We sell modules to companies that build lab analysers, and several of them now want the same thing: a ready-made pipetting gantry with its own deck that drops into their instrument. It needs four channels. Each has to find its own tube, front to back and up and down, and they have to close up to 9 mm for a standard 96-well plate. Tips are washed and reused, and each should feel the liquid surface. Doses run from 5 to 1,000 µl. Reckon on 150 machines a year.

The deck takes five of the customers' existing carriers side by side at 138 mm pitch, up to 3 kg each loaded. Each carrier sits on two round buttons, 23 mm across, 2.5 mm high and 432 mm apart. People load from the front, so keep that side open. I need 700 mm of travel sideways, 320 mm front to back that all four tips can reach, and 125 mm down. Raised tips must clear labware standing 135 mm above the deck. Speeds are 750 mm/s sideways, 300 front to back and 400 vertically. Each channel carries 400 g, pushes with 9 N to pierce caps, and lands within 1 mm. Whatever goes down to the samples must run without grease. If the power fails or the door opens, no tip may drop. A leak mustn't reach the mains.

It all has to live in a bay 1,100 mm wide, 850 deep and 1,050 high, including everything that moves, and weigh under 50 kg so two people can lift it in. Supply is 230 V, and the machine is rated at 200 W. I'm aiming for about 8,000 euros to build, without a big tooling bill up front.

**Design reasoning**

**What the deck and the tips ask for**

Five carriers at 138 mm take 690 mm of deck, so the sideways travel sets the width. The 9 mm pitch is the harder demand: four channels need eight motors, and even small gearmotors are 15 or 16 mm across.

The loads are light but act far out. Four tips piercing together push up with 4 × 9 = 36 N near the front edge. I estimate the moving arm at 6.7 kg, or 8.3 kg with four payloads. At 750 mm/s that is ½ × 8.3 × 0.75² = 2.3 J to catch if the controller fails.

**One arm from a rear beam**

A bridge guided at front and rear would be stiffer, but its front guide would lie across the loading edge. I hang one arm forward from a beam at the back. The beam is a 90 × 120 mm aluminium profile, 872 mm long, on two posts.

The arm's spine is a 26 × 50 mm box profile with 4 mm sides and 8 mm roof and floor, so I = 212,000 mm⁴. With 36 N acting 445 mm in front of its support, it bends 36 × 445³ / (3 × 69,000 × 212,000) = 0.07 mm. Tilt in the guide will matter more.

The carriers' buttons stand 24 and 22 mm behind the centrelines of two cross bearers. Their load therefore enters the 3 mm deck close to a support.

**Sideways: one long block, and a motor that rides along**

The X guide is a 42 mm wide miniature rail with one long block. A second block would resist yaw better, but would add cost and take 74 mm of travel. One block and 803 mm of travel already fill the 878 mm rail. I estimate 66 N m of yaw in a loaded emergency stop. The arm's weight, some 0.3 m forward, adds 8.3 × 9.81 × 0.3 = 24 N m of roll, for which a wide rail is rated far higher. In yaw, the static rating of about 115 leaves a factor of only 115 / 66 = 1.7. That is low for a shock: an absorber with a longer stroke, or a second block, has to be settled before release.

A belt would let the motor stand still, but its pulleys would need room beyond the travel. I use a rack sunk into the beam and a 20-tooth, module 1 pinion. The 0.45 N m stepper gives 0.45 / 0.010 = 45 N at standstill; accelerating 8.3 kg at 1 m/s² takes 8.3 N. Full speed is 716 rpm. Two 5 J shock absorbers form the end stops.

The block sits 8 mm right of the arm's middle. Without that offset, needles lowered at the rear would strike the right side plate; with it they pass 4.5 mm inside.

**Four channels at 9 mm**

In a single row, each channel's carrier would have to be less than 9 mm thick, which leaves no room for a 15 mm motor. I stagger them: two cassettes stand on the spine and two hang under it. Cassettes in one row are then 18 mm apart and can be 17.5 mm thick. Z motors and boards go on the faces that have no neighbour.

Each row shares a size 9 rail, and all four Y pinions run in one rack. A 10 mm pinion behind a 15:1 gearbox turns at 573 rpm for 300 mm/s. A loaded channel of about 0.7 kg needs about 1 N at 1.5 m/s², against the drive's 6 N.

**A rod that runs dry**

A profile rail for each Z axis would need grease, and a size 9 block is 20 mm wide, too much for cassettes 18 mm apart. Each channel gets a 6 mm ground stainless tube with rack teeth on one side and a V on the other. It runs without grease in two acetal bushes, 53.5 mm apart between centres.

The lowered tip can be 404 mm below the lower bush, so play at a bush grows about eightfold there. A sprung acetal shoe therefore presses the rod into both bushes' V with 10 N. This removes the play and stops the rod from turning.

The 28:1 gearmotor drives a 20 mm gear. With 6 mN m at the motor and 80 % efficiency, the rod gets 0.006 × 28 × 0.8 / 0.010 = 13.4 N. The guide takes about 4 N, which leaves 9.4 N for piercing. The motor's power-off brake holds 0.005 × 28 / 0.010 = 14 N, against 4.8 N of rod and payload.

**Liquid, tubes and cables**

Four piston pumps on the arm would shorten the tubes but add 4 × 0.335 = 1.3 kg to the moving mass. They stay in a housing under the beam. Diaphragm pumps at the rear right of the deck supply wash liquid and remove waste.

The needles are stainless steel with a plastic coat. Acetal holders insulate them, so a small board in each holder can sense liquid by capacitance.

Inside the housing a partition separates pumps and mains. The pump floor has drain slots, and the power supply stands on 6 mm spacers. A trough under the energy chain leads leaks past both ends of the housing.

The chain carries power, data and four tubes to the arm. From there a flat flex rolls to each cassette in its own tier of a duct. Each dosing tube has a free loop that pays out as the channel moves forward.

**Making 150 a year**

The cost aim rules out castings and moulded covers, whose tools 150 machines would have to repay. Frame, beam, spine and duct are extruded profiles, sawn and drilled, with the rails' seats milled; their dies are the main tooling. Deck, covers and housing are laser-cut aluminium, folded where needed. Carriage and cassettes are milled; each cassette's seats for the rail's block and the rod's bushes are cut in one set-up. Holders, shoes and pump hoods are milled acetal, since even 600 a year doesn't call for a mould.

Rails, motors, pumps, power supply, energy chain brackets and shock absorbers are bought.

**Assembly and service**

The base comes first, then the beam with its housing, then the X rail and carriage. The arm is built on the bench. Its inner two cassettes go on before the outer two, while a driver can still pass their rods. Dowels locate the finished arm on its pedestal.

For service, the arm cover comes off with two screws. A needle comes out by unscrewing its sleeve, and a Z motor comes off with its plate and gear.

**Check against the brief**

- **Pitch and deck:** met. Holders are 8.4 mm thick and pass at 9 mm. Button size, pitch and spacing are as given, the 3 kg carriers load the deck beside its bearers with 15 N per button, or about 15 × 24 / (23 × 3² / 6) = 10 MPa against a yield of 190, and the front is open.
- **Travel:** met, with 803 mm sideways, 774 of it clear of the shock absorbers (700 asked), 361 mm front to back common to all tips (320), and 143 mm down (125). Raised tips stand 154 mm above the deck, 19 mm over the labware. Lowered, they stop 11 mm above it.
- **Speeds:** the ratios give all three; to be tested under load.
- **Piercing:** met by calculation for short pushes, as the motor's peak torque of 12 mN m gives 27 N at the rod. Continuous torque has only 0.4 N in hand, which friction from the gear's side thrust can use up. How long the motor may push at peak has to be worked out.
- **400 g payload:** lifting and holding are met; lifting takes 4.8 + 4 = 8.8 of 13.4 N. Acceleration along X and Y is to be tested: about 0.6 N across a fully lowered tip can lift its rod off the V, and 0.4 kg at 1.5 m/s² already takes that. The controller must therefore let loaded channels travel only with their tips raised, where the rod bears 0.6 × 404 / (404 − 143) = 0.9 N.
- **1 mm accuracy, 5 µl doses and liquid sensing:** to be tested. The pumps hold 1,000 µl. For washing, the machine has the pumps and hose connections; the customer adds the wash station and the bottles.
- **No grease:** met; the rods run dry, and so do their brass gears, whose wear is to be tested.
- **Power loss or open door:** met for the tips, whose brakes close when motor power goes. The door switch's input is left open, since a link across it would let the arm run with the door open; the motors get no power until the customer wires in the switch. Protection from the coasting arm is missed: X and Y have no brakes, which could drive a needle into a hand that reaches in. The door needs a lock that opens only once both axes stand still, also after a power failure. The interface board's output for this lock, and a standstill signal safe enough to release it, have still to be worked out; the model has neither.
- **Leaks:** separated and drained; to be tested.
- **Bay:** met. The moving arm and its cable loops sweep about 951 of 1,100 mm, wider than the 878 mm frame. Depth is about 738 of 850 mm before the mains plug, and the tubes reach about 930 of 1,050 mm.
- **Mass:** met, at 41.7 of 50 kg.
- **Power:** 230 V is met. A 6.3 A fuse lets the 24 V side draw 151 W for long, within the 200 W rating if the supply is at least 151 / 200 = 76 % efficient, as its type is. All motors at peak would exceed the 5 A motor rail, so the controller must stagger them.
- **Cost and volume:** not costed, so the 8,000 euros aren't shown; prices for the parts and the six extrusion dies have to settle them. Profiles, laser-cut sheet, milled acetal and bought drives serve the aim at 150 a year.

design.py (build123d, millimetres) builds the pieces and their assembly, and ends with product, the parts list, where each made piece names the folder of its shop programs. Its other words: bodies: what moves as one, the first standing still; joins: how the copies of a body hold; joints: a tree, each at 0 in the pose drawn; stops: copies that meet at the end of a range; couples: gears, screws, belts and cables; followers: pushed along until they touch; springs: their two ends; cables: drawn only; order: each copy with the way it comes from, and how far; show: about six seconds of the product at work; yearly: how many are made in a year; spec: the ratings, loads, sizes and flows of such a product; drives: what moves each axis; tools: tool points with their payload; tolerances: datums, sizes and fits that matter, by piece. Part 1 of 5:

FILE: design.py
"""Liquid handling gantry: five-grid deck, one arm, four pipetting channels with their own Y and Z drives."""
import math
from collections import namedtuple
from functools import cache

from build123d import *


# x = 0 is the middle of the deck, y = 0 the front, z = 0 the bench.
WIDTH, DEPTH, HEIGHT = 878, 737.5, 795.5
HALF = WIDTH / 2
PLATE_T, BRACKET_T, SHEET_T = 3, 2, 1.5
X, Y, Z = Vector(1, 0, 0), Vector(0, 1, 0), Vector(0, 0, 1)
SIDES = (-1, 1)
PITCH = {2: 0.4, 3: 0.5, 4: 0.7, 5: 0.8, 6: 1, 8: 1.25, 10: 1}  # M10 is fine
CLEAR = {2: 2.4, 3: 3.4, 4: 4.5, 5: 5.5, 6: 6.6, 8: 9}
CLINCH_HOLE = {3: 4.2, 4: 5.4}
SINK = 2.24  # countersink of ISO 10642, times the thread
PIN_PRESS = 0.02  # a pressed ISO 2338 m6 pin has its hole reamed so much under its size

# Base
BASE_Z, DECK_Z = 32, 150
FRAME_Z, FRAME_X = DECK_Z - PLATE_T, HALF - PLATE_T
BAR_W, BAR_D, BAR_WALL, BAR_RIB, BAR_PORT = 56, 52, 3, 8, (18, 16)  # one profile for posts and cross members
BAR_X, INNER_X = FRAME_X - BAR_W / 2, FRAME_X - BAR_W
POST_Y = 618
POST_FRONT, POST_REAR = POST_Y - BAR_D / 2, POST_Y + BAR_D / 2
SIDE_RAIL_FRONT, SIDE_RAIL_WALL, SIDE_RAIL_TOP, SIDE_RAIL_BOSS = 36, 3, 6, 10
CROSS_Y, CROSS_Z = (90, 600.5), 72.5
BEARER_Y, BEARER_W, BEARER_H, BEARER_PORT_Z = (61, 495), 28, 30, 127  # section
FOOT_Y, FOOT_D, FOOT_H, FOOT_STEM = (180, 622), 31, 12, 50
FASCIA_D, FASCIA_CREASE, FASCIA_UNDERCUT, FASCIA_LIP, FASCIA_SCREW_Y = 56, 81, 26, 20, 46
TRAY_FRONT, TRAY_LIP_Z, TRAY_SCREW_Y = 560, 54, 572
GUSSET_Y, GUSSET_R, GUSSET_Z = 464, 495, 455
SIDE_SCREW_Z, SIDE_SCREW_Y, UPRIGHT_SCREW_Y, UPRIGHT_SCREW_Z = 89, (216, 397.5, 579), 620, (252, 412)
SIDE_STEP, SIDE_STEP_Z = 4, (415, 450)  # in the rear edge: a notch in the left plate, an ear on the right one
POST_PLATE_X, POST_PLATE_TOP, POST_PLATE_SCREWS = 403, 287, ((424, 280), (412, 161))

# Deck
GRID, GRIDS, LOCATOR_Y, LOCATOR_D, LOCATOR_H, LOCATOR_SEAT = 138, 5, (85, 517), 23, 2.5, 8
DECK_SCREW_X, DECK_CORNER_X, DECK_REAR = (-2 * GRID, 0, 2 * GRID), 413, 656
DECK_HOLES = [(s * x, y) for s in SIDES for x, y in ((316, 184), (312, 198.5), (316, 442.5), (311, 457))] + [(0, 450)]
BAY_X, BAY_W, BAY_FRONT, BAY_TAB, BAY_SCREW, BAY_SCREW_Y = [59 + 80 * k for k in range(4)], 50, 557, 587, 33, 567
WASH_X, DECK_STUD_AT = BAY_X[2:], (-100, 640)  # earth stud

# Beam and X axis
BEAM_FRONT, BEAM_REAR, BEAM_BOTTOM, BEAM_TOP, BEAM_WALL, BEAM_FLOOR, BEAM_ROOF = 572, 662, 343, 463, 3.5, 7, 8
FLUTES, FLUTE_H, FLUTE_DEPTH = (368, 415), 22, 1.2
X_TRAVEL, X_NOW = 803, 27
X_BLOCK_X = 8  # the block stands right of the arm's middle, so that the needles stay inside the right gusset
RAIL_RIB, BLOCK_SHOULDER = (4, 1.5), 2.5  # reference edges that square the rail to the beam and the arm to the block
X_RAIL_Y, X_RAIL_W, X_RAIL_H, X_RAIL_ROWS, X_RAIL_PITCH = 611, 42, 9.5, 23, 40  # wide miniature rail, size 15
X_RAIL_L = WIDTH  # it runs out over both side plates, so that the long block stays on it at the stops
X_BLOCK_L, X_BLOCK_BODY, X_BLOCK_W, X_BLOCK_H, X_BLOCK_HOLES = 73.8, 57, 60, 16, (35, 45)  # long block MGW15H
X_MODULE, X_TEETH, X_RACK, X_RACK_L, X_RACK_Y, X_RACK_SCREW_PITCH = 1, 20, 10, 864, 652, 160
X_PINION_Z = BEAM_TOP - X_MODULE + X_MODULE * X_TEETH / 2
STEPPER, STEPPER_HOLES, STEPPER_PILOT, STEPPER_SHAFT = 42, 31, 22, 5  # NEMA 17
ABSORBER_D, ABSORBER_L, ABSORBER_STROKE, ABSORBER_ROD, ABSORBER_PISTON = 10, 62, 15, 3, (6, 4)
ABSORBER_Y, ABSORBER_MID, ABSORBER_PITCH, ABSORBER_NOSE = 674, 429.5, 19, 25  # the nose is counted from the block's middle
ABSORBER_Z = [ABSORBER_MID + s * ABSORBER_PITCH / 2 for s in SIDES]  # the lower one points left, the upper one right
X_STOP, X_STOP_SCREW, STOP_WALL = (8, 15, 15), 4, 6
FINGER_W, ABSORBER_HOLDER, OVERRUN, MESH_SLOT = 22, (15, 35), 0.5, 1.2
FLAG_X, FLAG_Z, FLAG_D, BARRIER_SCREW_Z, BARRIER_TAB = -398, 391, 3, 406, 2.5
LEDGE_Z, LEDGE_FRONT, LEDGE_LIP_Z, LEDGE_SCREW_X, LEDGE_SCREW_Y = BEAM_BOTTOM - SHEET_T, 610, 319, (-360, 180, 360), 640
CHAIN_X, CHAIN_ARM_X, CHAIN_Y, CHAIN_W, CHAIN_H, CHAIN_LINK_L, CHAIN_TOP_Z = -22, -15, 700, 40, 14, 20, 401.5
TROUGH_X, TROUGH_W, TROUGH_H = (-392, 58), 45, 10
CABLE_BRACKET_X, CABLE_BRACKET_Y = -410, 719
MANIFOLD_X, MANIFOLD_Y, MANIFOLD_SIZE, MANIFOLD_PITCH, GALLERY_D, GALLERY_Z = 38, 661, (46, 46, 14), 9, 3, -5.5

# Rear housing
BOX_LEFT, BOX_RIGHT, BOX_FRONT, BOX_REAR, BOX_BOTTOM, BOX_LIP, BOX_FLANGE = -378, 16, 587, 734, 158, 20, 18
HANGER, HANGER_X, HANGER_Y, HANGER_BEAM_Y, HANGER_BOX_Y = 20, (-240, 4), (622, 732), (632, 650), (672, 727)
BOX_TOP = LEDGE_Z - HANGER
BOX_MID = (BOX_BOTTOM + BOX_TOP) / 2
BOX_SCREW_X, BOX_SCREW_IN, BOX_END_SCREW, BOX_REAR_SCREW_Z = (-281, -81), 13, 9.5, (175, 305)
PARTITION_X, INLET_AT, FAN_AT, FAN_HOLES, EARTH_AT, STUD_AT = -140, (-180, 245), (675, 225), 32, (612, 168), (-180, 203)
EARTH_WASHER_T, BONDING_WASHER_T = 0.5, 0.4  # DIN 6798, pressed flat
SUPPLY_AT, SUPPLY_SIZE, SUPPLY_HOLES, SUPPLY_RISE = (-262, 661), (215, 115, 30), (150, 50), 6
DRAIN_X, DRAIN_Y, DRAIN_W = (-132, -60, 4), (664, 700), 4  # slots in the floor under the piston pumps
PUMP_AT, PUMP_SCREW, PUMP_PORT, PUMP_HEAD_T, FITTING_L = [(y, z) for y in (658, 692) for z in (259.5, 199.5)], 24.5, 10, 4, 11
VENT_X, VENT_Y, VENT_D = range(-368, -259, 9), range(600, 719, 9), 5
INTERFACE_AT, INTERFACE_SIZE, BOARD_HOLE_IN = (-300, 250), (150, 90), 5

# Wash modules, about the middle of their bay
WASH_PLATE_Z = DECK_Z + SHEET_T
HOOD_W, HOOD_Y, HOOD_H, HOOD_WALL, HOOD_SCREW_Y, HOOD_DIMPLE = 54, (592, 660), 33, 7, 612, (605, 27)
WASH_MOTOR_Y, WASH_SCREW_Y, PORT_X, WASH_PORT, DRAIN_PORT = 612, 634, 9, (579, 170), (664, 194)
WASH_BRACKET_Y, WASH_BRACKET_TOP, DRAIN_SCREW_Y, DRAIN_SCREW_Z, WASH_FOOT_Y, WASH_PLUG_AT = (664, 728), 196, (680, 712), 135, (660, 712), (626, 122)
WASH_SPARE_HOLES = ((653, 114), (684, 114))

# Arm; x is counted from the middle of the carriage
CARRIAGE_W, CARRIAGE_Z, CARRIAGE_TOP, CARRIAGE_REAR, CARRIAGE_SINK = 72, BEAM_TOP + X_BLOCK_H, 496, 664.5, 5
BRACKET_SCREWS = [(s * 25, z) for s in SIDES for z in (483.5, 491.5)]
FRAME_W, FRAME_REAR, FRAME_TOP, FRAME_SCREW_Y, FRAME_SCREW_Z = CARRIAGE_W - 2 * BRACKET_T, 736.5, 614, 708, (425, 445)
FRAME_FLANGE, FRAME_TAB, FRAME_TAB_Y, FRAME_TAB_Z = 10, 14, 729, (495, 546)
BOARD_Y, BOARD_T = FRAME_REAR - 6, 1.6
ARM_BOARD_AT, ARM_BOARD_SIZE, FLEX_BOARD_AT, FLEX_BOARD_SIZE = (0, 498), (62, 94), (16, 580), (30, 54)
ARM_BOARD_HOLES, FLEX_BOARD_HOLES = [(s * 25, t * 42) for s in SIDES for t in SIDES], [(9, s * 22) for s in SIDES]
ARM_FRONT, ARM_BOTTOM, ARM_TOP, ARM_LEFT, ARM_Z = 22, 497, 624, -52.5, 560
WALL_X, WALL_T, WALL_REAR, WALL_Z, WALL_SCREW_Y, WALL_SCREW_Z = 47, 8, 598, (499, 623), (40, 590), 21
COVER_REAR, COVER_EDGE, COVER_SCREW_Y, COVER_SCREW_Z = 583, 31, (37, 567), 554
COVER_REST_Y, COVER_REST_L, COVER_PIN = (55, 555), 37, (3, 8)  # posts under the cover's top, and its pins that drop into them
SPINE_W, SPINE_H, SPINE_Y, SPINE_WALL, SPINE_ROOF = 26, 50, (28, 664), 4, 8
SPINE_X = SPINE_W / 2
PEDESTAL_Y, SPINE_SCREW_Y, DOWEL_Y, DOWEL_D, DOWEL_SLIP = (570, 664), (598, 611, 624), (576, 654), 4, 4.03
TUBE_X, TUBE_Y, TUBE_D, HOSE_D, TUBE_GUIDE_Z, TUBE_EYE, TUBE_BELL = 18, 612, 1.8, 3, (567, ARM_TOP), 2.5, 4.5
ANCHOR_W, ANCHOR_Y, ANCHOR_Z, ANCHOR_SCREW_Y, ANCHOR_SCREW_Z = 29, (649, 664), (497, 509), (652.5, 659), 500.5
LOOP_X, LOOP_Z, FERRULE_D, FERRULE_L = range(26, 39, 4), 505.5, 3.2, 3.8  # the tubes' take-up loops
Y_TRAVEL, Z_TRAVEL, TIP_PITCH, CHANNELS = 388, 143, 9, 4
ROD_X, ROD_Y = 37, [499 + TIP_PITCH * k for k in range(CHANNELS)]
ROW = [1, -1, 1, -1]  # cassettes stand on the spine and hang under it in turn
Y_RAIL_Y, Y_RAIL_W, Y_RAIL_H, Y_RAIL_Z, Y_RAIL_PITCH = (82, 557), 9, 5.5, 20, 20  # miniature rail, size 9
Y_BLOCK_L, Y_BLOCK_W, Y_BLOCK_H, Y_BLOCK_HOLES, Y_BLOCK_OFFSET = 21.5, 20, 10, 15, 6
Y_RACK_Y, Y_RACK_W, Y_RACK_H, Y_RACK_SCREW_Y, ACCESS_D = (95, 541), 10, 12, range(118, 519, 100), 6.5
Y_BUFFER, Y_BUFFER_X, Y_BUFFER_Z = (8, 8, 3, 6), 25, 5.5  # across, high, thread, stud
Y_STOP_W, Y_STOP_L, Y_STOP_H, Y_STOP_SCREW_Y = 16, 27, 19, (13.5, 22.5)
DUCT_Y, DUCT_POST_Y, DUCT_POST_L, DUCT_BACK, DUCT_T = (60, 560), (70, 550), 30, -50.6, 1.4  # way of the rolling flexes
DUCT_SHELF_Z, TIER_W, DUCT_LIP, FLEX_W, FLEX_T = (6, 41, 60.6), 9, 1.5, 8, 0.2

# Cassette; y is counted from its rod, z from the middle of the spine
MODULE, BACKLASH, MESH_PLAY, Y_TEETH, Z_TEETH = 0.5, 0.05, 0.05, 20, 40
CASSETTE_Y, CASSETTE_Z, CASSETTE_FOOT, CASSETTE_WINDOW = 8.75, (2, 61), 5.3, (-9, 5, 32, 55)
FOOT_X, SHOULDER_Z = SPINE_X + Y_BLOCK_H, Y_RAIL_Z + Y_BLOCK_W / 2
ROD_D, ROD_BORE, ROD_FLAT, ROD_BOTTOM, ROD_TEETH_Z = 6, 2, 2.55, 472, (506, 757)
ROD_VEE, ROD_FLAT_Z, ROD_CHAMFER, ROD_MOUTH = 45, 488, 0.7, 3.2
BUSH_D, BUSH_FLAT, BUSH_L, BUSH_FLANGE, BUSH_PRESS = 8, 3.5, 5.5, (9.2, 1), 0.06
BUSH_BORE = (ROD_D + 0.15, ROD_FLAT + BUSH_PRESS / 2)  # it closes by the press; the rod runs on the two flats alone
LUG_Y, LUG_CHAMFER, LUG_CHAMFER_X = 5, 0.4, 32.5
SHOE_W, SHOE_BACK, SHOE_FLOOR, SHOE_LIP, SHOE_ANGLE, SHOE_LEAD = 6.4, -6.5, -3.7, -1.25, 60, 1.5  # x from the rod
SHOE_Z, SHOE_ENDS, SHOE_BORE, SHOE_STEM_D, SHOE_STEM_L, SHOE_POCKET = 20, (-4, 15), 6, 5.7, 6.8, 1.2  # its ends are counted from the stem
SHOE_PIN_X, SHOE_PIN_D, SHOE_PIN_L, SHOE_EYE = 26.5, 1.5, 16, 2.6
SPRING_Z, SPRING_D, SPRING_WIRE, SPRING_COILS, SPRING_FREE, SPRING_L, SPRING_BORE = 27, 4.2, 0.6, 7, 10.4, 7.5, 4.5
GEAR_Z, GEAR_ROOM_D = 45.5, 22
Z_GEAR_X = ROD_X - ROD_D / 2 + MODULE - MODULE * Z_TEETH / 2
Y_MOTOR_X = -SPINE_X - Y_RACK_W + MODULE - MODULE * Y_TEETH / 2 - MESH_PLAY
Z_MOTOR_D, Z_MOTOR_L, Z_MOTOR_HOLES, Z_PILOT_D, Z_SHAFT_L = 16, 66, 6, 6, 13
Y_MOTOR_D, Y_MOTOR_L, Y_MOTOR_HOLES, Y_PILOT_D, Y_SHAFT_L, SHELF_Z = 15, 42, 5, 6, 12.5, (10, 13)
SHAFT_D, SHAFT_FLAT = 3, 1.25
MOTOR_PLATE, MOTOR_PLATE_SCREW = (17, 31), (-5, 13)
CHANNEL_BOARD_AT, CHANNEL_BOARD_SIZE, CHANNEL_BOARD_T = (-10, 43.5), (49, 33), 1
CHANNEL_BOARD_HOLES = [(u, s * 12.5) for u in (-4, 20) for s in SIDES]
FLEX_FINGER_X, FLEX_FINGER_V = -48.2, 9  # in line with the board's socket
RISER_X, RISER_W, CLIP_X, CLIP_Z, CLIP_W, CLIP_T, CLIP_REACH, TIP_CABLE_D = -37, 2, -14, 485, 5, 0.4, 4.5, 1.8  # way of the tip cable; z from the bench
RING_D, RING_L = 6.6, 3

# Tip; x is counted from its rod
HOLDER_X, HOLDER_Y, HOLDER_Z, HOLDER_CHAMFER, TAIL_Y, LID_T, LID_EDGE = (-38, 9), 4.2, (448, 490), 0.5, 3.2, 1.5, -4.5
LID_SCREWS, SET_SCREW_Z, SENSE_Z, LEAD_Z = ((-8, 481), (-8, 457)), 481, 462, 457
LEVEL_BOARD_AT, LEVEL_BOARD_SIZE, LEVEL_BOARD_T = (-21, 469), (17.6, 37.6), 0.8
GRIP_X, GRIP_SIZE, GROOVE_W, HOLDER_FLOOR = -34, (4, 7), 2.3, 1.6  # seat of the sleeve that is crimped on the tip cable
ADAPTER_D, ADAPTER_L, ADAPTER_STUD, SLEEVE_D, SLEEVE_L, SLEEVE_STUD = 6.5, 18, 9.5, 5, 38, 6
NEEDLE_D, NEEDLE_BORE, NEEDLE_Z, SLEEVE_BORE = 2, 0.6, (304, 471), 2.1
SPIGOT_D, SPIGOT_Z, NECK_D = 1.3, 465, 1.9  # the tube, 1 inside, is stretched over the spigot, and the holder's neck clamps it there
COLLAR_D, COLLAR_L, NUT_GAP = 3, 3, 0.5  # the sleeve is a loose nut that bears on the needle's collar
ADAPTER_FLATS, SLEEVE_FLATS = (5.5, 5), (4, 8)  # across, long
CONTACT_D, CONTACT_SEAT, CONTACT_TAIL = 2, -10, -12.5


# ---------------------------------------------------------------- features that the pieces share

Bore = namedtuple("Bore", "at along d depth tap thread sink ream flat", defaults=(0, 0, 0, 0, False))


def drilled(points, along, d, depth, sink=0, flat=False):
    return [Bore(tuple(p), tuple(along), d, depth, sink=sink, flat=flat) for p in points]


def sunk(points, along, size, depth):
    return drilled(points, along, CLEAR[size], depth, sink=round(SINK * size, 2))


def tapped(points, along, size, thread, flat=False):
    """The core hole runs 1.6 pitches past the thread."""
    return [Bore(tuple(p), tuple(along), round(size - PITCH[size], 2), round(thread + 1.6 * PITCH[size], 2), size, thread, flat=flat) for p in points]


def tapped_through(points, along, size, wall):
    return tapped(points, along, size, round(wall + 2 * PITCH[size], 2))


def reamed(points, along, d, depth):
    return [Bore(tuple(p), tuple(along), round(d - 0.22, 1), depth + 0.6, thread=depth, ream=d) for p in points]


def aim(at, way):
    """A place whose z axis points the given way."""
    return Location(Plane(tuple(at), z_dir=tuple(way)))


def outline(*corners):
    """A sketch through corners (u, v), or (u, v, radius) where they are rounded."""
    with BuildSketch() as shape:
        Polygon(*[c[:2] for c in corners], align=None)
        for radius in sorted({c[2] for c in corners if len(c) > 2}):
            fillet([v for v in shape.vertices() if any(c[2:] == (radius,) and math.dist(c[:2], (v.X, v.Y)) < 1e-6 for c in corners)], radius)
    return shape.sketch


def oblong(u0, u1, v0, v1, radius=0):
    return outline(*[(u, v, radius) if radius else (u, v) for u, v in ((u0, v0), (u1, v0), (u1, v1), (u0, v1))])


def discs(d, *centres):
    with BuildSketch() as shape:
        with Locations(*centres or [(0, 0)]):
            Circle(d / 2)
    return shape.sketch


def slots(length, d, turn, *centres):
    with BuildSketch() as shape:
        with Locations(*centres):
            SlotOverall(length, d, rotation=turn)
    return shape.sketch


def hexagon(across):
    with BuildSketch() as shape:
        RegularPolygon(across / 2, 6, major_radius=False)
    return shape.sketch


def folded(line, t):
    """The section of a sheet whose one face follows the line; the metal lies to its left, and bends have an inner radius of t."""
    ways = [Vector(b[0] - a[0], b[1] - a[1]).normalized() for a, b in zip(line, line[1:])]
    near, far = [], []
    for point, before, after in zip(line, ways[:1] + ways, ways + ways[-1:]):
        across = Z.cross(before + after) * (t / (1 + before.dot(after)))
        turn = before.cross(after).Z
        radii = ((2 * t,), (t,)) if turn > 1e-6 else ((t,), (2 * t,)) if turn < -1e-6 else ((), ())
        near.append((*point, *radii[0]))
        far.append((point[0] + across.X, point[1] + across.Y, *radii[1]))
    return outline(*near, *far[::-1])


def prism(axis, sketch, start, end, mode=Mode.ADD):
    """Extrudes a sketch in (y, z) along X, in (x, z) along Y, or in (x, y) along Z."""
    plane = Plane.YZ if axis == X else Plane.XZ if axis == Y else Plane.XY
    extrude(Pos(axis * start) * plane.location * sketch, amount=abs(end - start), dir=axis * (1 if end > start else -1), mode=mode)


def cut(axis, sketch, start, end):
    prism(axis, sketch, start, end, Mode.SUBTRACT)


def block(x0, x1, y0, y1, z0, z1, mode=Mode.ADD):
    prism(Z, oblong(x0, x1, y0, y1), z0, z1, mode)


def turned(*corners, mode=Mode.ADD):
    """Revolves an outline in (radius, z) about Z."""
    revolve(Plane.XZ * outline(*corners), Axis.Z, mode=mode)


@cache
def hole_room(d, depth, tap, thread, sink, ream, flat):
    mouth = tap or ream or d
    steps = [(mouth / 2, -thread), (d / 2, -thread)] if thread else []
    top = [(sink / 2, 0), (mouth / 2, (mouth - sink) / 2)] if sink else [(mouth / 2, 0)]
    with BuildPart() as room:
        turned((0, 0), *top, *steps, (d / 2, -depth), (0, -depth - (0 if flat else 0.3 * d)))
    return room.part


def make_holes(holes):
    for kind in dict.fromkeys(h[2:] for h in holes):
        room = hole_room(*kind)
        with Locations(*[aim(h.at, -Vector(h.along)) for h in holes if h[2:] == kind]):
            add(room, mode=Mode.SUBTRACT)


def involute(module, teeth):
    """A spur gear's outline at 20 degrees, with a tooth on +x."""
    angle, pitch = math.radians(20), module * teeth / 2
    base, tip, root = pitch * math.cos(angle), pitch + module, pitch - 1.25 * module
    roll = lambda r: math.tan(math.acos(min(1, base / r))) - math.acos(min(1, base / r))
    half = (module * math.pi / 2 - BACKLASH) / (2 * pitch) + roll(pitch)
    radii = [max(root, base), (max(root, base) + tip) / 2, tip]
    spot = lambda r, a: (r * math.cos(a), r * math.sin(a))
    step, foot = 2 * math.pi / teeth, half - roll(radii[0])
    rising, falling = ([spot(r, s * (half - roll(r))) for r in radii] for s in SIDES)
    floor = [spot(root, foot), spot(root, step - foot)] if root < base else []
    with BuildLine() as tooth:
        ThreePointArc(rising)
        Line(rising[-1], falling[-1])
        ThreePointArc(falling[::-1])
        Polyline(falling[0], *floor, spot(radii[0], step - foot))
    with BuildSketch() as gear:
        add(Face(Wire([edge.rotate(Axis.Z, 360 * k / teeth) for k in range(teeth) for edge in tooth.edges()])))
    return gear.sketch


Gear = namedtuple("Gear", "module teeth length bore hub_d hub_l screw")
GEARS = {"X pinion": Gear(X_MODULE, X_TEETH, X_RACK - 1, STEPPER_SHAFT, 13, 6, 3), "Y pinion": Gear(MODULE, Y_TEETH, 3.5, SHAFT_D, 8, 4.2, 2), "Z gear": Gear(MODULE, Z_TEETH, 4, SHAFT_D, 9, 4.8, 3)}


def hub_holes(gear):
    return tapped([(gear.hub_d / 2, 0, gear.length + gear.hub_l / 2)], -X, gear.screw, round((gear.hub_d - gear.bore) / 2 + 2.5 * PITCH[gear.screw], 2))


def hub_gear(gear):
    """A spur gear whose set screw bears on the flat of its motor's shaft."""
    top, r = gear.length + gear.hub_l, gear.hub_d / 2
    with BuildPart() as part:
        prism(Z, involute(gear.module, gear.teeth), 0, gear.length)
        turned((0, gear.length), (r, gear.length), (r, top - 0.3), (r - 0.3, top), (0, top))
        make_holes(drilled([(0, 0, 0)], Z, gear.bore, top, sink=gear.bore + 0.4) + hub_holes(gear))
    return part.part


def rack_gaps(module, first, last):
    """The middles of a rack's gaps, from the first one on."""
    return [first + k * math.pi * module for k in range(int((last - first) / (math.pi * module)) + 1)]


def rack_comb(module, gaps, tip, way):
    """Corners (along, across) of all that the hob takes from a rack whose teeth end at tip and point the given way."""
    half = lambda depth: module * math.pi / 4 + BACKLASH / 2 + (module - depth) * math.tan(math.radians(20))
    flanks = [(g + s * half(depth), tip - way * depth) for g in gaps for s, depth in ((-1, -0.1), (-1, 2.25 * module), (1, 2.25 * module), (1, -0.1))]
    return [(flanks[0][0], tip + way), *flanks, (flanks[-1][0], tip + way)]


# ---------------------------------------------------------------- base

CROSS_SCREWS = [(y + s * BAR_PORT[0], CROSS_Z + s * BAR_PORT[1]) for y in CROSS_Y for s in SIDES]
FRAME_SCREWS = CROSS_SCREWS + [(y, BEARER_PORT_Z) for y in BEARER_Y]
PORTS = [(s * BAR_PORT[0], t * BAR_PORT[1]) for s in SIDES for t in SIDES]
BEAM_PORTS = {s: [(x, y) for x, y in PORTS if s * x < 0 or y > 0] for s in SIDES}  # a post's outer front port stays free: the rail's last screw stands over it
LOCATORS = [(GRID * (k - (GRIDS - 1) / 2), y) for y in LOCATOR_Y for k in range(GRIDS)]
DECK_SCREWS = [(x, y) for y in BEARER_Y for x in (-DECK_CORNER_X, *DECK_SCREW_X, DECK_CORNER_X)]
SIDE_SCREWS = [(y, SIDE_SCREW_Z) for y in SIDE_SCREW_Y] + [(UPRIGHT_SCREW_Y, z) for z in UPRIGHT_SCREW_Z]


def side_rail_section():
    inside, floor, roof = BAR_W / 2 - SIDE_RAIL_WALL, BASE_Z + SIDE_RAIL_WALL, FRAME_Z - SIDE_RAIL_TOP
    boss = [(-8, floor, 1), (-8, BASE_Z + SIDE_RAIL_BOSS, 1), (8, BASE_Z + SIDE_RAIL_BOSS, 1), (8, floor, 1)]
    with BuildSketch() as section:
        add(oblong(-BAR_W / 2, BAR_W / 2, BASE_Z, FRAME_Z, 1))
        add(outline((-inside, floor, 1), *boss, (inside, floor, 1), (inside, roof, 1), (-inside, roof, 1)), mode=Mode.SUBTRACT)
    return section.sketch


def side_rail_holes(side):
    out, wall = side * BAR_W / 2, SIDE_RAIL_WALL + 1
    return [*drilled([(out, y, z) for y, z in FRAME_SCREWS], X * -side, 11, wall),
            *drilled([(-out, y, z) for y, z in FRAME_SCREWS], X * side, CLEAR[6], wall),
            *tapped_through([(out, y, SIDE_SCREW_Z) for y in SIDE_SCREW_Y], X * -side, 3, SIDE_RAIL_WALL),
            *tapped_through([(side * (DECK_CORNER_X - BAR_X), y, FRAME_Z) for y in BEARER_Y], -Z, 4, SIDE_RAIL_TOP),
            *drilled([(x, POST_Y + y, FRAME_Z) for x, y in PORTS], -Z, CLEAR[6], SIDE_RAIL_TOP + 1),
            *drilled([(x, POST_Y + y, BASE_Z) for x, y in PORTS], Z, 11, wall),
            *tapped_through([(0, y, BASE_Z) for y in FOOT_Y], Z, 8, SIDE_RAIL_BOSS),
            *tapped_through([(0, y, BASE_Z) for y in (FASCIA_SCREW_Y, TRAY_SCREW_Y)], Z, 4, SIDE_RAIL_BOSS)]


def side_rail(side):
    with BuildPart() as part:
        prism(Y, side_rail_section(), SIDE_RAIL_FRONT, POST_REAR)
        make_holes(side_rail_holes(side))
    return part.part


def make_left_side_rail():
    return side_rail(-1)


def make_right_side_rail():
    return side_rail(1)


def bar_section():
    """Four screw ports for M6 in the corners, and a rib for threads in each long wall."""
    u, v, bu, bv = BAR_W / 2 - BAR_WALL, BAR_D / 2 - BAR_WALL, BAR_PORT[0] - 5, BAR_PORT[1] - 5
    quarter = [(u, bv, 1), (bu, bv, 4), (bu, v, 1), (7, v, 1), (7, BAR_D / 2 - BAR_RIB, 1)]
    half = quarter + [(-a, b, r) for a, b, r in quarter[::-1]]
    with BuildSketch() as section:
        RectangleRounded(BAR_W, BAR_D, 3)
        add(outline(*half, *[(-a, -b, r) for a, b, r in half]), mode=Mode.SUBTRACT)
        add(discs(5, *PORTS), mode=Mode.SUBTRACT)
    return section.sketch


CROSS_HOLES = [h for s in SIDES for h in tapped([(s * INNER_X, t * BAR_PORT[0], t * BAR_PORT[1]) for t in SIDES], X * -s, 6, 16)] + tapped_through([(0, 0, -BAR_D / 2)], Z, 8, BAR_RIB)


def make_cross_member():
    with BuildPart() as part:
        prism(X, bar_section(), -INNER_X, INNER_X)
        make_holes(CROSS_HOLES)
    return part.part


def post_holes(side):
    return [*tapped([(x, y, FRAME_Z) for x, y in PORTS], Z, 6, 16), *tapped([(x, y, BEAM_BOTTOM) for x, y in BEAM_PORTS[side]], -Z, 6, 16),
            *tapped([(side * (x - BAR_X), -BAR_D / 2, z) for x, z in POST_PLATE_SCREWS], Y, 3, 5.2),
            *tapped_through([(side * BAR_W / 2, UPRIGHT_SCREW_Y - POST_Y, UPRIGHT_SCREW_Z[0])], X * -side, 3, BAR_WALL)]


def post(side):
    with BuildPart() as part:
        prism(Z, bar_section(), FRAME_Z, BEAM_BOTTOM)
        make_holes(post_holes(side))
    return part.part


def make_left_post():
    return post(-1)


def make_right_post():
    return post(1)


def make_post_plate():
    with BuildPart() as part:
        prism(Y, outline((POST_PLATE_X, DECK_Z + 0.5, 1), (FRAME_X - 0.5, DECK_Z + 0.5, 1), (FRAME_X - 0.5, POST_PLATE_TOP, 1), (POST_PLATE_X, POST_PLATE_TOP, 6)), -SHEET_T / 2, SHEET_T / 2)
        cut(Y, discs(CLEAR[3], *POST_PLATE_SCREWS), -SHEET_T, SHEET_T)
    return part.part


def bearer_section():
    inside, floor, roof, crown = BEARER_W / 2 - 2, FRAME_Z - BEARER_H + 2, FRAME_Z - 6, BEARER_PORT_Z + 5
    with BuildSketch() as section:
        add(oblong(-BEARER_W / 2, BEARER_W / 2, FRAME_Z - BEARER_H, FRAME_Z, 1))
        add(outline((-inside, floor, 1), (-5, floor, 1), (-5, crown, 4), (5, crown, 4), (5, floor, 1), (inside, floor, 1), (inside, roof, 1), (-inside, roof, 1)), mode=Mode.SUBTRACT)
        add(discs(5, (0, BEARER_PORT_Z)), mode=Mode.SUBTRACT)
    return section.sketch


BEARER_HOLES = [h for s in SIDES for h in tapped([(s * INNER_X, 0, BEARER_PORT_Z)], X * -s, 6, 16)] + tapped_through([(x, 0, FRAME_Z) for x in DECK_SCREW_X], -Z, 4, 6)


def make_deck_bearer():
    with BuildPart() as part:
        prism(X, bearer_section(), -INNER_X, INNER_X)
        make_holes(BEARER_HOLES)
    return part.part


DECK_BORES = [*sunk([(x, y, PLATE_T) for x, y in DECK_SCREWS], -Z, 4, PLATE_T + 1), *reamed([(x, y, PLATE_T) for x, y in LOCATORS], -Z, LOCATOR_SEAT, PLATE_T + 1)]
BAY_NUTS = [(x + s * BAY_SCREW, BAY_SCREW_Y) for x in BAY_X for s in SIDES]


def make_deck():
    gusset, post_front = FRAME_X - 0.4, POST_FRONT - 0.4
    edge = [(HALF, 1.5, 2), (HALF, GUSSET_Y - 1), (gusset, GUSSET_Y - 1), (gusset, post_front), (INNER_X - 0.4, post_front), (INNER_X - 0.4, DECK_REAR, 3)]
    with BuildPart() as part:
        prism(Z, outline(*edge, *[(-c[0], *c[1:]) for c in edge[::-1]]), 0, PLATE_T)
        cut(Z, oblong(BAY_X[0] - 37, BAY_X[-1] + 39, BAY_TAB, DECK_REAR + 9, 3), 0, PLATE_T)
        for x in BAY_X:
            cut(Z, oblong(x - BAY_W / 2, x + BAY_W / 2, BAY_FRONT, BAY_TAB + 9, 3), 0, PLATE_T)
        for room in (discs(7, *DECK_HOLES), discs(CLINCH_HOLE[4], *BAY_NUTS), discs(4, DECK_STUD_AT)):
            cut(Z, room, 0, PLATE_T)
        make_holes(DECK_BORES)
    return part.part


# A shoulder centres it in the deck; M6 below
LOCATOR_LINE = [(0, LOCATOR_H), (LOCATOR_D / 2 - 0.6, LOCATOR_H), (LOCATOR_D / 2, LOCATOR_H - 0.6), (LOCATOR_D / 2, 0), (LOCATOR_SEAT / 2 - 0.02, 0), (LOCATOR_SEAT / 2 - 0.02, -1.1),
                (LOCATOR_SEAT / 2 - 0.32, -1.4), (2.3, -1.4), (2.3, -3.2), (3, -3.2), (3, -9.3), (2.3, -10), (0, -10)]


def make_locator():
    with BuildPart() as part:
        turned(*LOCATOR_LINE)
    return part.part


def side_plate_holes(side):
    return sunk([(side * PLATE_T, y, z) for y, z in SIDE_SCREWS], X * -side, 3, PLATE_T + 1)


def side_plate(side):
    rear, front, top = POST_REAR + 1, FASCIA_D + 0.5, BEAM_TOP - 0.5
    with BuildSketch() as shape:
        with BuildLine():
            Polyline((BEAM_FRONT, GUSSET_Z), (BEAM_FRONT, top), (BEAM_REAR, top), (BEAM_REAR, BEAM_BOTTOM - 4), (rear, BEAM_BOTTOM - 4), (rear, BASE_Z), (front, BASE_Z), (front, FRAME_Z), (GUSSET_Y, FRAME_Z))
            RadiusArc((GUSSET_Y, FRAME_Z), (BEAM_FRONT, GUSSET_Z), -GUSSET_R)
        make_face()
        if side < 0:
            add(oblong(BEAM_REAR - SIDE_STEP, BEAM_REAR, *SIDE_STEP_Z), mode=Mode.SUBTRACT)
        else:
            add(oblong(BEAM_REAR, BEAM_REAR + SIDE_STEP, SIDE_STEP_Z[0], top))
        with Locations(*CROSS_SCREWS[1::2]):
            Circle(7.5, mode=Mode.SUBTRACT)
        with Locations((600, 448), (639, 448)):
            RectangleRounded(10, 16, 1.5, mode=Mode.SUBTRACT)
        with Locations((492, 118)):
            Circle(1.7, mode=Mode.SUBTRACT)
    with BuildPart() as part:
        prism(X, shape.sketch, 0, side * PLATE_T)
        make_holes(side_plate_holes(side))
    return part.part


def make_left_side_plate():
    return side_plate(-1)


def make_right_side_plate():
    return side_plate(1)


def make_fascia():
    t, bottom = SHEET_T, BASE_Z - SHEET_T
    flat, low, high = HALF - 2 * t, FASCIA_CREASE + 3, FRAME_Z - 5
    slope = FASCIA_UNDERCUT / (FASCIA_CREASE - bottom)
    cheek = [(2 * t, low), (2 * t + 1.5, low), (2 * t + 1.5, FASCIA_CREASE - (2 * t + 1.5) / slope), (FASCIA_UNDERCUT, bottom), (FASCIA_D, bottom), (FASCIA_D, FRAME_Z), (2 * t + 1.5, FRAME_Z), (2 * t + 1.5, high), (2 * t, high)]
    with BuildPart() as part:
        prism(X, folded([(FASCIA_LIP, FRAME_Z), (0, FRAME_Z), (0, FASCIA_CREASE), (FASCIA_UNDERCUT, bottom), (FASCIA_D, bottom)], t), -flat, flat)
        prism(Z, folded([(-HALF, 2 * t + 1), (-HALF, 0), (HALF, 0), (HALF, 2 * t + 1)], t), low, high)
        for s in SIDES:
            prism(X, outline(*cheek), s * HALF, s * (HALF - t))
        cut(Z, discs(CLEAR[4], *[(s * BAR_X, FASCIA_SCREW_Y) for s in SIDES]), bottom, BASE_Z)
    return part.part


WASH_BRACKET_X = [x + dx for x in WASH_X for dx in (-BAY_W / 2, BAY_W / 2 - SHEET_T)]
WASH_FOOT_HOLES = [(12, y) for y in WASH_FOOT_Y]
WASH_FOOT_SCREWS = [(x + dx, y) for x in WASH_BRACKET_X for dx, y in WASH_FOOT_HOLES]


def make_rear_tray():
    bottom = BASE_Z - SHEET_T
    with BuildPart() as part:
        prism(X, folded([(TRAY_FRONT, bottom), (DEPTH, bottom), (DEPTH, TRAY_LIP_Z)], SHEET_T), -HALF, HALF)
        fillet(part.edges().filter_by(Axis.Y).group_by(Axis.Z)[-1], 5)
        cut(Y, discs(6, *[(s * x, 44) for s in SIDES for x in (413, 388)]), DEPTH - SHEET_T, DEPTH)
        cut(Z, discs(CLEAR[8], *[(s * BAR_X, FOOT_Y[1]) for s in SIDES]), bottom, BASE_Z)
        cut(Z, discs(CLEAR[4], *[(s * BAR_X, TRAY_SCREW_Y) for s in SIDES]), bottom, BASE_Z)
        cut(Z, discs(CLEAR[3], *WASH_FOOT_SCREWS), bottom, BASE_Z)
    return part.part


def make_foot():
    with BuildPart() as part:
        turned((0, 0), (FOOT_D / 2, 0, 1), (FOOT_D / 2, FOOT_H - 2, 2), (7, FOOT_H), (4, FOOT_H), (4, FOOT_H + FOOT_STEM - 0.8), (3.2, FOOT_H + FOOT_STEM), (0, FOOT_H + FOOT_STEM))
    return part.part


# ---------------------------------------------------------------- beam and X guide

X_RAIL_HOLES = [(X_RAIL_PITCH * (k - 10.5), s * X_RAIL_ROWS / 2) for k in range(22) for s in SIDES]
X_RAIL_SCREWS = [(x, X_RAIL_Y + y) for x, y in X_RAIL_HOLES]
X_RACK_SCREWS = [(X_RACK_SCREW_PITCH * (k - 2.5), BEAM_TOP - 6.2) for k in range(6)]
X_RAIL_FRONT, X_GROOVE_FRONT, X_RACK_REAR = X_RAIL_Y - X_RAIL_W / 2, X_RACK_Y - X_RACK / 2 - 0.2, X_RACK_Y + X_RACK / 2
X_STOP_X = X_TRAVEL / 2 + ABSORBER_NOSE + OVERRUN + X_STOP[0] / 2
X_STOP_SCREWS = [(s * X_STOP_X, z + t * X_STOP_SCREW) for s, z in zip(SIDES, ABSORBER_Z) for t in SIDES]
X_GAPS = rack_gaps(X_MODULE, -X_RACK_L / 2 + 3, X_RACK_L / 2 - 2)
BEAM_WEB_Z, BEAM_THICK_Z = ABSORBER_MID - 1.5, ABSORBER_Z[0] - X_STOP[2] / 2
POST_SCREWS = [(s * BAR_X + x, POST_Y + y) for s in SIDES for x, y in PORTS]
BEAM_SCREWS = [(s * BAR_X + x, POST_Y + y) for s in SIDES for x, y in BEAM_PORTS[s]]
HANGER_SCREWS = [(x, y) for x in HANGER_X for y in HANGER_BEAM_Y]
LEDGE_SCREWS = [(x, LEDGE_SCREW_Y) for x in LEDGE_SCREW_X]
MANIFOLD_SCREWS = [(s * 1.5 * MANIFOLD_PITCH, -2 * MANIFOLD_PITCH) for s in SIDES]


def beam_section(stock=0):
    """Two flutes in front."""
    front, rear, top, groove, thick = BEAM_FRONT + BEAM_WALL + 0.5, BEAM_REAR - BEAM_WALL, BEAM_TOP + stock, X_GROOVE_FRONT, BEAM_REAR - STOP_WALL
    roof, shelf, stem, boss = BEAM_TOP - BEAM_ROOF, BEAM_WEB_Z, UPRIGHT_SCREW_Y, UPRIGHT_SCREW_Z[1]
    rib = [(stem + 1.5, shelf, 1), (stem + 1.5, boss + 4), (stem + 4, boss + 4, 1), (stem + 4, boss - 4, 1), (stem - 4, boss - 4, 1), (stem - 4, boss + 4, 1), (stem - 1.5, boss + 4), (stem - 1.5, shelf, 1)]
    edge = [(X_RAIL_FRONT + stock, top), (X_RAIL_FRONT + stock, BEAM_TOP + RAIL_RIB[1]), (X_RAIL_FRONT - RAIL_RIB[0], BEAM_TOP + RAIL_RIB[1], 0.5), (X_RAIL_FRONT - RAIL_RIB[0], BEAM_TOP)]
    with BuildSketch() as section:
        add(outline((BEAM_FRONT, BEAM_BOTTOM, 1), (BEAM_REAR, BEAM_BOTTOM, 1), (BEAM_REAR, top, 0.5), *edge, (BEAM_FRONT, BEAM_TOP, 0.5)))
        for room in (*[oblong(BEAM_FRONT - 1, BEAM_FRONT + FLUTE_DEPTH, z, z + FLUTE_H, 0.5) for z in FLUTES],
                     oblong(groove + stock, X_RACK_REAR - stock, top - X_RACK, top + 1),
                     outline((front, BEAM_BOTTOM + BEAM_FLOOR, 3), (rear, BEAM_BOTTOM + BEAM_FLOOR, 3), (rear, BEAM_THICK_Z - 2), (thick, BEAM_THICK_Z), (thick, shelf, 1), *rib, (front, shelf, 3)),
                     oblong(front, X_RAIL_Y - 1.5, shelf + 3, roof, 2),
                     outline((X_RAIL_Y + 1.5, shelf + 3, 2), (thick, shelf + 3, 0.5), (thick, roof - 5, 2), (groove - 3, roof - 5, 2), (groove - 3, roof, 2), (X_RAIL_Y + 1.5, roof, 2))):
            add(room, mode=Mode.SUBTRACT)
    return section.sketch


BEAM_TOP_HOLES = tapped_through([(x, y, BEAM_TOP) for x, y in X_RAIL_SCREWS], -Z, 4, BEAM_ROOF)
BEAM_HOLES = [*drilled([(x, y, BEAM_TOP) for x, y in BEAM_SCREWS], -Z, 11, BEAM_TOP - BEAM_WEB_Z + 1), *drilled([(x, y, BEAM_BOTTOM) for x, y in BEAM_SCREWS], Z, CLEAR[6], BEAM_FLOOR + 1),
              *tapped_through([(x, y, BEAM_BOTTOM) for x, y in HANGER_SCREWS + LEDGE_SCREWS], Z, 5, BEAM_FLOOR),
              *tapped_through([(MANIFOLD_X + x, MANIFOLD_Y + y, BEAM_BOTTOM) for x, y in MANIFOLD_SCREWS], Z, 3, BEAM_FLOOR),
              *sunk([(x, BEAM_REAR, z) for x, z in X_RACK_SCREWS], -Y, 3, BEAM_REAR - X_RACK_REAR + 1),
              *tapped_through([(x, BEAM_REAR, z) for x, z in X_STOP_SCREWS], -Y, 4, STOP_WALL),
              *reamed([(FLAG_X, BEAM_REAR, FLAG_Z)], -Y, FLAG_D - PIN_PRESS, BEAM_WALL + 1),
              *[h for s in SIDES for h in tapped([(s * FRAME_X, UPRIGHT_SCREW_Y, UPRIGHT_SCREW_Z[1])], X * -s, 3, 7)]]


def make_beam():
    with BuildPart() as part:
        prism(X, beam_section(), -FRAME_X, FRAME_X)
        make_holes(BEAM_TOP_HOLES + BEAM_HOLES)
    return part.part


def make_x_rail():
    points = [(x, y, X_RAIL_H) for x, y in X_RAIL_HOLES]
    with BuildPart() as part:
        prism(X, oblong(-X_RAIL_W / 2, X_RAIL_W / 2, 0, X_RAIL_H, 0.5), -X_RAIL_L / 2, X_RAIL_L / 2)
        for s in SIDES:
            cut(X, oblong(s * (X_RAIL_W / 2 - 1), s * X_RAIL_W, 5.5, 7.5), -X_RAIL_L / 2, X_RAIL_L / 2)  # ball tracks
        make_holes(drilled(points, -Z, CLEAR[4], X_RAIL_H, flat=True) + drilled(points, -Z, 8, 4.5, flat=True))
    return part.part


X_BLOCK_SCREWS = [(s * X_BLOCK_HOLES[0] / 2, t * X_BLOCK_HOLES[1] / 2) for s in SIDES for t in SIDES]
X_BLOCK_THREADS = tapped([(x, y, X_BLOCK_H) for x, y in X_BLOCK_SCREWS], -Z, 4, 4.2, flat=True)


def make_x_block():
    half = X_RAIL_W / 2 + 0.03
    jaw = [(half, 3.4), (half, 5.53), (half - 1, 5.53), (half - 1, 7.47), (half, 7.47), (half, X_RAIL_H + 0.03)]
    with BuildPart() as part:
        prism(X, outline((-X_BLOCK_W / 2, X_BLOCK_H), (-X_BLOCK_W / 2, 3.4), *[(-u, v) for u, v in jaw], *jaw[::-1], (X_BLOCK_W / 2, 3.4), (X_BLOCK_W / 2, X_BLOCK_H)), -X_BLOCK_L / 2, X_BLOCK_L / 2)
        for s in SIDES:
            block(s * X_BLOCK_BODY / 2, s * X_BLOCK_L, -X_BLOCK_W, X_BLOCK_W, X_BLOCK_H - 0.5, X_BLOCK_H, Mode.SUBTRACT)  # end caps with wipers
        make_holes(X_BLOCK_THREADS)
    return part.part


X_RACK_HOLES = tapped_through([(x, X_RACK / 2, z - BEAM_TOP) for x, z in X_RACK_SCREWS], -Y, 3, X_RACK)


def make_x_rack():
    with BuildPart() as part:
        block(-X_RACK_L / 2, X_RACK_L / 2, -X_RACK / 2, X_RACK / 2, -X_RACK, 0)
        cut(Y, outline(*rack_comb(X_MODULE, X_GAPS, 0, 1)), -X_RACK, X_RACK)
        make_holes(X_RACK_HOLES)
    return part.part


X_STOP_HOLES = drilled([(0, X_STOP[1], s * X_STOP_SCREW) for s in SIDES], -Y, CLEAR[4], X_STOP[1] + 1)


def make_x_stop():  # the anvil of a shock absorber
    width, depth, height = X_STOP
    with BuildPart() as part:
        block(-width / 2, width / 2, 0, depth, -height / 2, height / 2)
        make_holes(X_STOP_HOLES)
    return part.part


BOX_SCREWS = [(x, y) for x in HANGER_X for y in HANGER_BOX_Y]
CHAIN_SCREWS = [(0, s * (CHAIN_W / 2 - 3.5)) for s in SIDES]
CABLE_BRACKET_HOLES = [(12, s * 7) for s in SIDES]
TRAY_STUDS = [(CABLE_BRACKET_X + x, CABLE_BRACKET_Y + y) for x, y in CABLE_BRACKET_HOLES]  # flush on top, where the chain rolls
TROUGH_STUDS = [(TROUGH_X[0] + 6, CHAIN_Y + s * 10) for s in SIDES]
CHAIN_FIXINGS = [(CHAIN_X + x, CHAIN_Y + y) for x, y in CHAIN_SCREWS]
LEDGE_SLOT = (TROUGH_X[1] - 2, TROUGH_X[1] + 18, CHAIN_Y - TROUGH_W / 2, CHAIN_Y + TROUGH_W / 2)


def make_chain_tray():
    with BuildPart() as part:
        prism(X, folded([(DEPTH, LEDGE_LIP_Z), (DEPTH, BEAM_BOTTOM), (LEDGE_FRONT, BEAM_BOTTOM)], SHEET_T), -HALF, HALF)
        for s in SIDES:
            cut(Z, oblong(s * (INNER_X - 0.5), s * WIDTH, 0, BEAM_REAR + 1, 2), LEDGE_Z, BEAM_BOTTOM)
        cut(Y, discs(6, *[(s * 416, 328) for s in SIDES]), DEPTH - SHEET_T, DEPTH)
        small = CHAIN_FIXINGS + TROUGH_STUDS + [(MANIFOLD_X + x, MANIFOLD_Y + y) for x, y in MANIFOLD_SCREWS]
        for room in (discs(CLEAR[5], *HANGER_SCREWS, *LEDGE_SCREWS), discs(CLEAR[4], *BOX_SCREWS), discs(CLEAR[3], *small), discs(3, *TRAY_STUDS), oblong(*LEDGE_SLOT, 2)):
            cut(Z, room, LEDGE_Z, BEAM_BOTTOM)
    return part.part


TROUGH_HOLES = drilled([(x, y, BEAM_BOTTOM) for x, y in CHAIN_FIXINGS], Z, CLEAR[3], SHEET_T + 0.5)

def make_chain_trough():
    """Guides the energy chain, and leads a leak of its tubes past both ends of the housing, clear of the mains inlet"""
    front, rear, top = CHAIN_Y - TROUGH_W / 2, CHAIN_Y + TROUGH_W / 2, BEAM_BOTTOM + TROUGH_H
    with BuildPart() as part:
        prism(X, folded([(front, top), (front, BEAM_BOTTOM), (rear, BEAM_BOTTOM), (rear, top)], SHEET_T), *TROUGH_X)
        cut(Z, discs(3, *TROUGH_STUDS), BEAM_BOTTOM, BEAM_BOTTOM + SHEET_T)
        make_holes(TROUGH_HOLES)
    return part.part


def make_cable_bracket():
    with BuildPart() as part:
        prism(Y, folded([(19, 0), (0, 0), (0, -37)], SHEET_T), -13, 13)
        cut(X, oblong(-4, 4, -17, -13, 1.5), 0, SHEET_T)  # for a cable tie
        cut(Z, discs(CLEAR[3], *CABLE_BRACKET_HOLES), -SHEET_T, 0)
    return part.part


CHAIN_THREADS = tapped([(x, y, 0) for x, y in CHAIN_SCREWS], Z, 3, 7.5)


def make_chain_end():
    with BuildPart() as part:
        prism(Y, oblong(-CHAIN_LINK_L / 2, CHAIN_LINK_L / 2, 0, CHAIN_H, 3), -CHAIN_W / 2, CHAIN_W / 2)
        cut(X, oblong(-13, 13, 2, CHAIN_H - 2, 1), -CHAIN_LINK_L, CHAIN_LINK_L)
        make_holes(CHAIN_THREADS)
    return part.part


# Five galleries side by side, and the ports of each. The first three end in barbs for the builder's hoses: from the supply bottle to both
# wash pumps, from a wash station to both drain pumps, and from those to the waste bottle. By the other two a wash pump feeds two piston pumps.
GALLERIES = {"supply": 2, "station": 2, "waste": 2, "feed 1": 3, "feed 2": 3}
GALLERY_ENDS = {name: (MANIFOLD_PITCH * (k - 2), MANIFOLD_SIZE[1] / 2, GALLERY_Z) for k, name in enumerate(GALLERIES)}
MANIFOLD_PORTS = {(name, row): (GALLERY_ENDS[name][0], MANIFOLD_PITCH * (row - 1), -MANIFOLD_SIZE[2]) for name, count in GALLERIES.items() for row in range(count)}
MANIFOLD_HOLES = [*drilled(GALLERY_ENDS.values(), -Y, GALLERY_D, MANIFOLD_SIZE[1] / 2 + MANIFOLD_PITCH + 1.5), *tapped(GALLERY_ENDS.values(), -Y, 5, 6), *tapped(MANIFOLD_PORTS.values(), Z, 5, 6.3),
                  *drilled([(x, y, -MANIFOLD_SIZE[2]) for x, y in MANIFOLD_SCREWS], Z, CLEAR[3], MANIFOLD_SIZE[2] + 1)]
FITTING_STUD, FITTING_HEX, TUBE_BARB, HOSE_BARB = 4, (7, 3), (2.4, 6, 1.5), (4.6, 10, 2.5)  # barbs: across, long, bore


def make_manifold():
    width, depth, height = MANIFOLD_SIZE
    with BuildPart() as part:
        block(-width / 2, width / 2, -depth / 2, depth / 2, -height, 0)
        make_holes(MANIFOLD_HOLES)
    return part.part


def m5_fitting(across=0, length=0, bore=0):  # its seal lies under the hexagon
    neck, top = 0.42 * across, FITTING_HEX[1] + length
    with BuildPart() as part:
        prism(Z, hexagon(FITTING_HEX[0]), 0, FITTING_HEX[1])
        prism(Z, discs(5), -FITTING_STUD, 0)
        if length:
            turned((0, 0), (neck, 0), (neck, top - length / 2), (across / 2, top - length / 2), (bore / 2 + 0.25, top), (0, top))
            cut(Z, discs(bore), -FITTING_STUD, top)
    return part.part


def make_tube_barb():
    return m5_fitting(*TUBE_BARB)


def make_hose_barb():
    return m5_fitting(*HOSE_BARB)


def make_gallery_plug():
    return m5_fitting()


# ---------------------------------------------------------------- rear housing

HANGER_HOLES = [*drilled([(0, y, 0) for y in HANGER_BEAM_Y], Z, CLEAR[5], HANGER + 1), *drilled([(0, y, 0) for y in HANGER_BEAM_Y], Z, 10, 7, flat=True),
                *drilled([(0, y, 0) for y in HANGER_BOX_Y], Z, CLEAR[4], HANGER + 1)]


def make_hanger():
    with BuildPart() as part:
        block(-HANGER / 2, HANGER / 2, *HANGER_Y, 0, HANGER)
        make_holes(HANGER_HOLES)
    return part.part


WALLS = {"left": (BOX_LEFT, 1), "right": (BOX_RIGHT, -1), "partition": (PARTITION_X, 1)}  # outer face, and the way that the flanges point
LIP_SCREWS = [(x, z) for x in BOX_SCREW_X for z in (BOX_BOTTOM + BOX_SCREW_IN, BOX_TOP - BOX_SCREW_IN)]
END_SCREWS = [(x + way * BOX_END_SCREW, BOX_MID) for x, way in (WALLS["left"], WALLS["right"])]
REAR_SCREWS = [(x + way * BOX_END_SCREW, z) for x, way in WALLS.values() for z in BOX_REAR_SCREW_Z]
SUPPLY_SCREWS = [(s * SUPPLY_HOLES[0] / 2, t * SUPPLY_HOLES[1] / 2) for s in SIDES for t in SIDES]
INTERFACE_HOLES = [(x, t * (INTERFACE_SIZE[1] / 2 - BOARD_HOLE_IN)) for x in (-INTERFACE_SIZE[0] / 2 + 26, INTERFACE_SIZE[0] / 2 - BOARD_HOLE_IN) for t in SIDES]
INTERFACE_POSTS = [(INTERFACE_AT[0] + x, INTERFACE_AT[1] + z) for x, z in INTERFACE_HOLES]
INTERFACE_PLUGS = {"supply": (52, -35), "arm": (48, 35), "fan": (-34, -36), "wash 1": (2, -36), "wash 2": (24, -36), **{f"pump {k + 1}": (-32 + 17 * k, 37) for k in range(4)}}
INLET_SCREWS, FAN_SCREWS = [(s * 19, 0) for s in SIDES], [(s * FAN_HOLES / 2, s * FAN_HOLES / 2) for s in SIDES]
PUMP_SCREWS = [(y, z + s * PUMP_SCREW) for y, z in PUMP_AT for s in SIDES]
LOOM_AT, PUMP_LOOM_AT, WASH_LOOM_AT, USB_Z, DOOR_Z = (716, 306), (675, 306), (-100, 716), 262, 234


def make_housing_shell():
    t, front = SHEET_T, BOX_FRONT + SHEET_T
    with BuildPart() as part:
        prism(X, folded([(front, BOX_BOTTOM + BOX_LIP), (front, BOX_BOTTOM), (BOX_REAR, BOX_BOTTOM), (BOX_REAR, BOX_TOP - 2 * t - 0.5)], t), BOX_LEFT, BOX_RIGHT)
        cut(Y, discs(CLINCH_HOLE[3], *LIP_SCREWS[::2]), front, front + t)
        cut(Z, discs(CLEAR[4], *[(SUPPLY_AT[0] + x, SUPPLY_AT[1] + y) for x, y in SUPPLY_SCREWS]), BOX_BOTTOM, BOX_BOTTOM + t)
        for room in (discs(14, WASH_LOOM_AT), slots(DRAIN_Y[1] - DRAIN_Y[0], DRAIN_W, 90, *[(x, sum(DRAIN_Y) / 2) for x in DRAIN_X])):
            cut(Z, room, BOX_BOTTOM, BOX_BOTTOM + t)
        inlet_x, inlet_z = INLET_AT
        for room in (discs(CLEAR[3], *REAR_SCREWS), discs(4, STUD_AT), discs(CLINCH_HOLE[3], *INTERFACE_POSTS, *[(inlet_x + x, inlet_z + z) for x, z in INLET_SCREWS]),
                     oblong(inlet_x - 13.8, inlet_x + 13.8, inlet_z - 23.8, inlet_z + 23.8, 1)):
            cut(Y, room, BOX_REAR - t, BOX_REAR)  # rear wall
    return part.part


def make_housing_lid():
    t, front, rear = SHEET_T, BOX_FRONT + SHEET_T, BOX_REAR + SHEET_T
    with BuildPart() as part:
        prism(X, folded([(rear, BOX_REAR_SCREW_Z[1] - 7), (rear, BOX_TOP), (front, BOX_TOP), (front, BOX_TOP - BOX_LIP)], t), BOX_LEFT, BOX_RIGHT)
        cut(Y, discs(CLINCH_HOLE[3], *LIP_SCREWS[1::2]), front, front + t)
        cut(Y, discs(CLEAR[3], *REAR_SCREWS[1::2]), BOX_REAR, rear)
        cut(Z, discs(CLINCH_HOLE[4], *BOX_SCREWS), BOX_TOP - t, BOX_TOP)
        cut(Z, discs(VENT_D, *[(x, y) for x in VENT_X for y in VENT_Y]), BOX_TOP - t, BOX_TOP)
    return part.part


def make_housing_front():
    with BuildPart() as part:
        prism(Y, oblong(BOX_LEFT, BOX_RIGHT, BOX_BOTTOM, BOX_TOP, 1.5), BOX_FRONT, BOX_FRONT + SHEET_T)
        cut(Y, discs(CLEAR[3], *LIP_SCREWS, *END_SCREWS), BOX_FRONT, BOX_FRONT + SHEET_T)
    return part.part


def housing_wall(name, *windows):
    (x, way), t = WALLS[name], SHEET_T
    front, rear = BOX_FRONT + t, BOX_REAR - t
    with BuildPart() as part:
        prism(X, oblong(front + 2 * t + 1.5, rear - 2 * t - 1.5, BOX_BOTTOM + t + 0.3, BOX_TOP - t - 0.3), x, x + way * t)
        prism(Z, folded([(x + way * BOX_FLANGE, rear), (x, rear), (x, rear - 9)][::way], t), BOX_BOTTOM + 6, BOX_TOP - 6)
        cut(Y, discs(CLINCH_HOLE[3], *[(x + way * BOX_END_SCREW, z) for z in BOX_REAR_SCREW_Z]), rear - t, rear)
        if name != "partition":
            prism(Z, folded([(x, front + 9), (x, front), (x + way * BOX_FLANGE, front)][::way], t), BOX_BOTTOM + BOX_LIP + 1, BOX_TOP - BOX_LIP - 1)
            cut(Y, discs(CLINCH_HOLE[3], (x + way * BOX_END_SCREW, BOX_MID)), front, front + t)
        for window in windows:
            cut(X, window, x, x + way * t)
    return part.part


def make_housing_left_end():
    y, z = FAN_AT
    grille = [(y + r * math.cos(k * 2 * math.pi / n), z + r * math.sin(k * 2 * math.pi / n)) for r, n in ((0, 1), (7.5, 6), (15, 12)) for k in range(n)]
    return housing_wall("left", discs(5, *grille), discs(CLEAR[3], *[(y + a, z + b) for a, b in FAN_SCREWS]),
                        oblong(711, 724.5, USB_Z - 7.5, USB_Z + 7.5, 1), oblong(715, 724.5, DOOR_Z - 7, DOOR_Z + 7, 1))
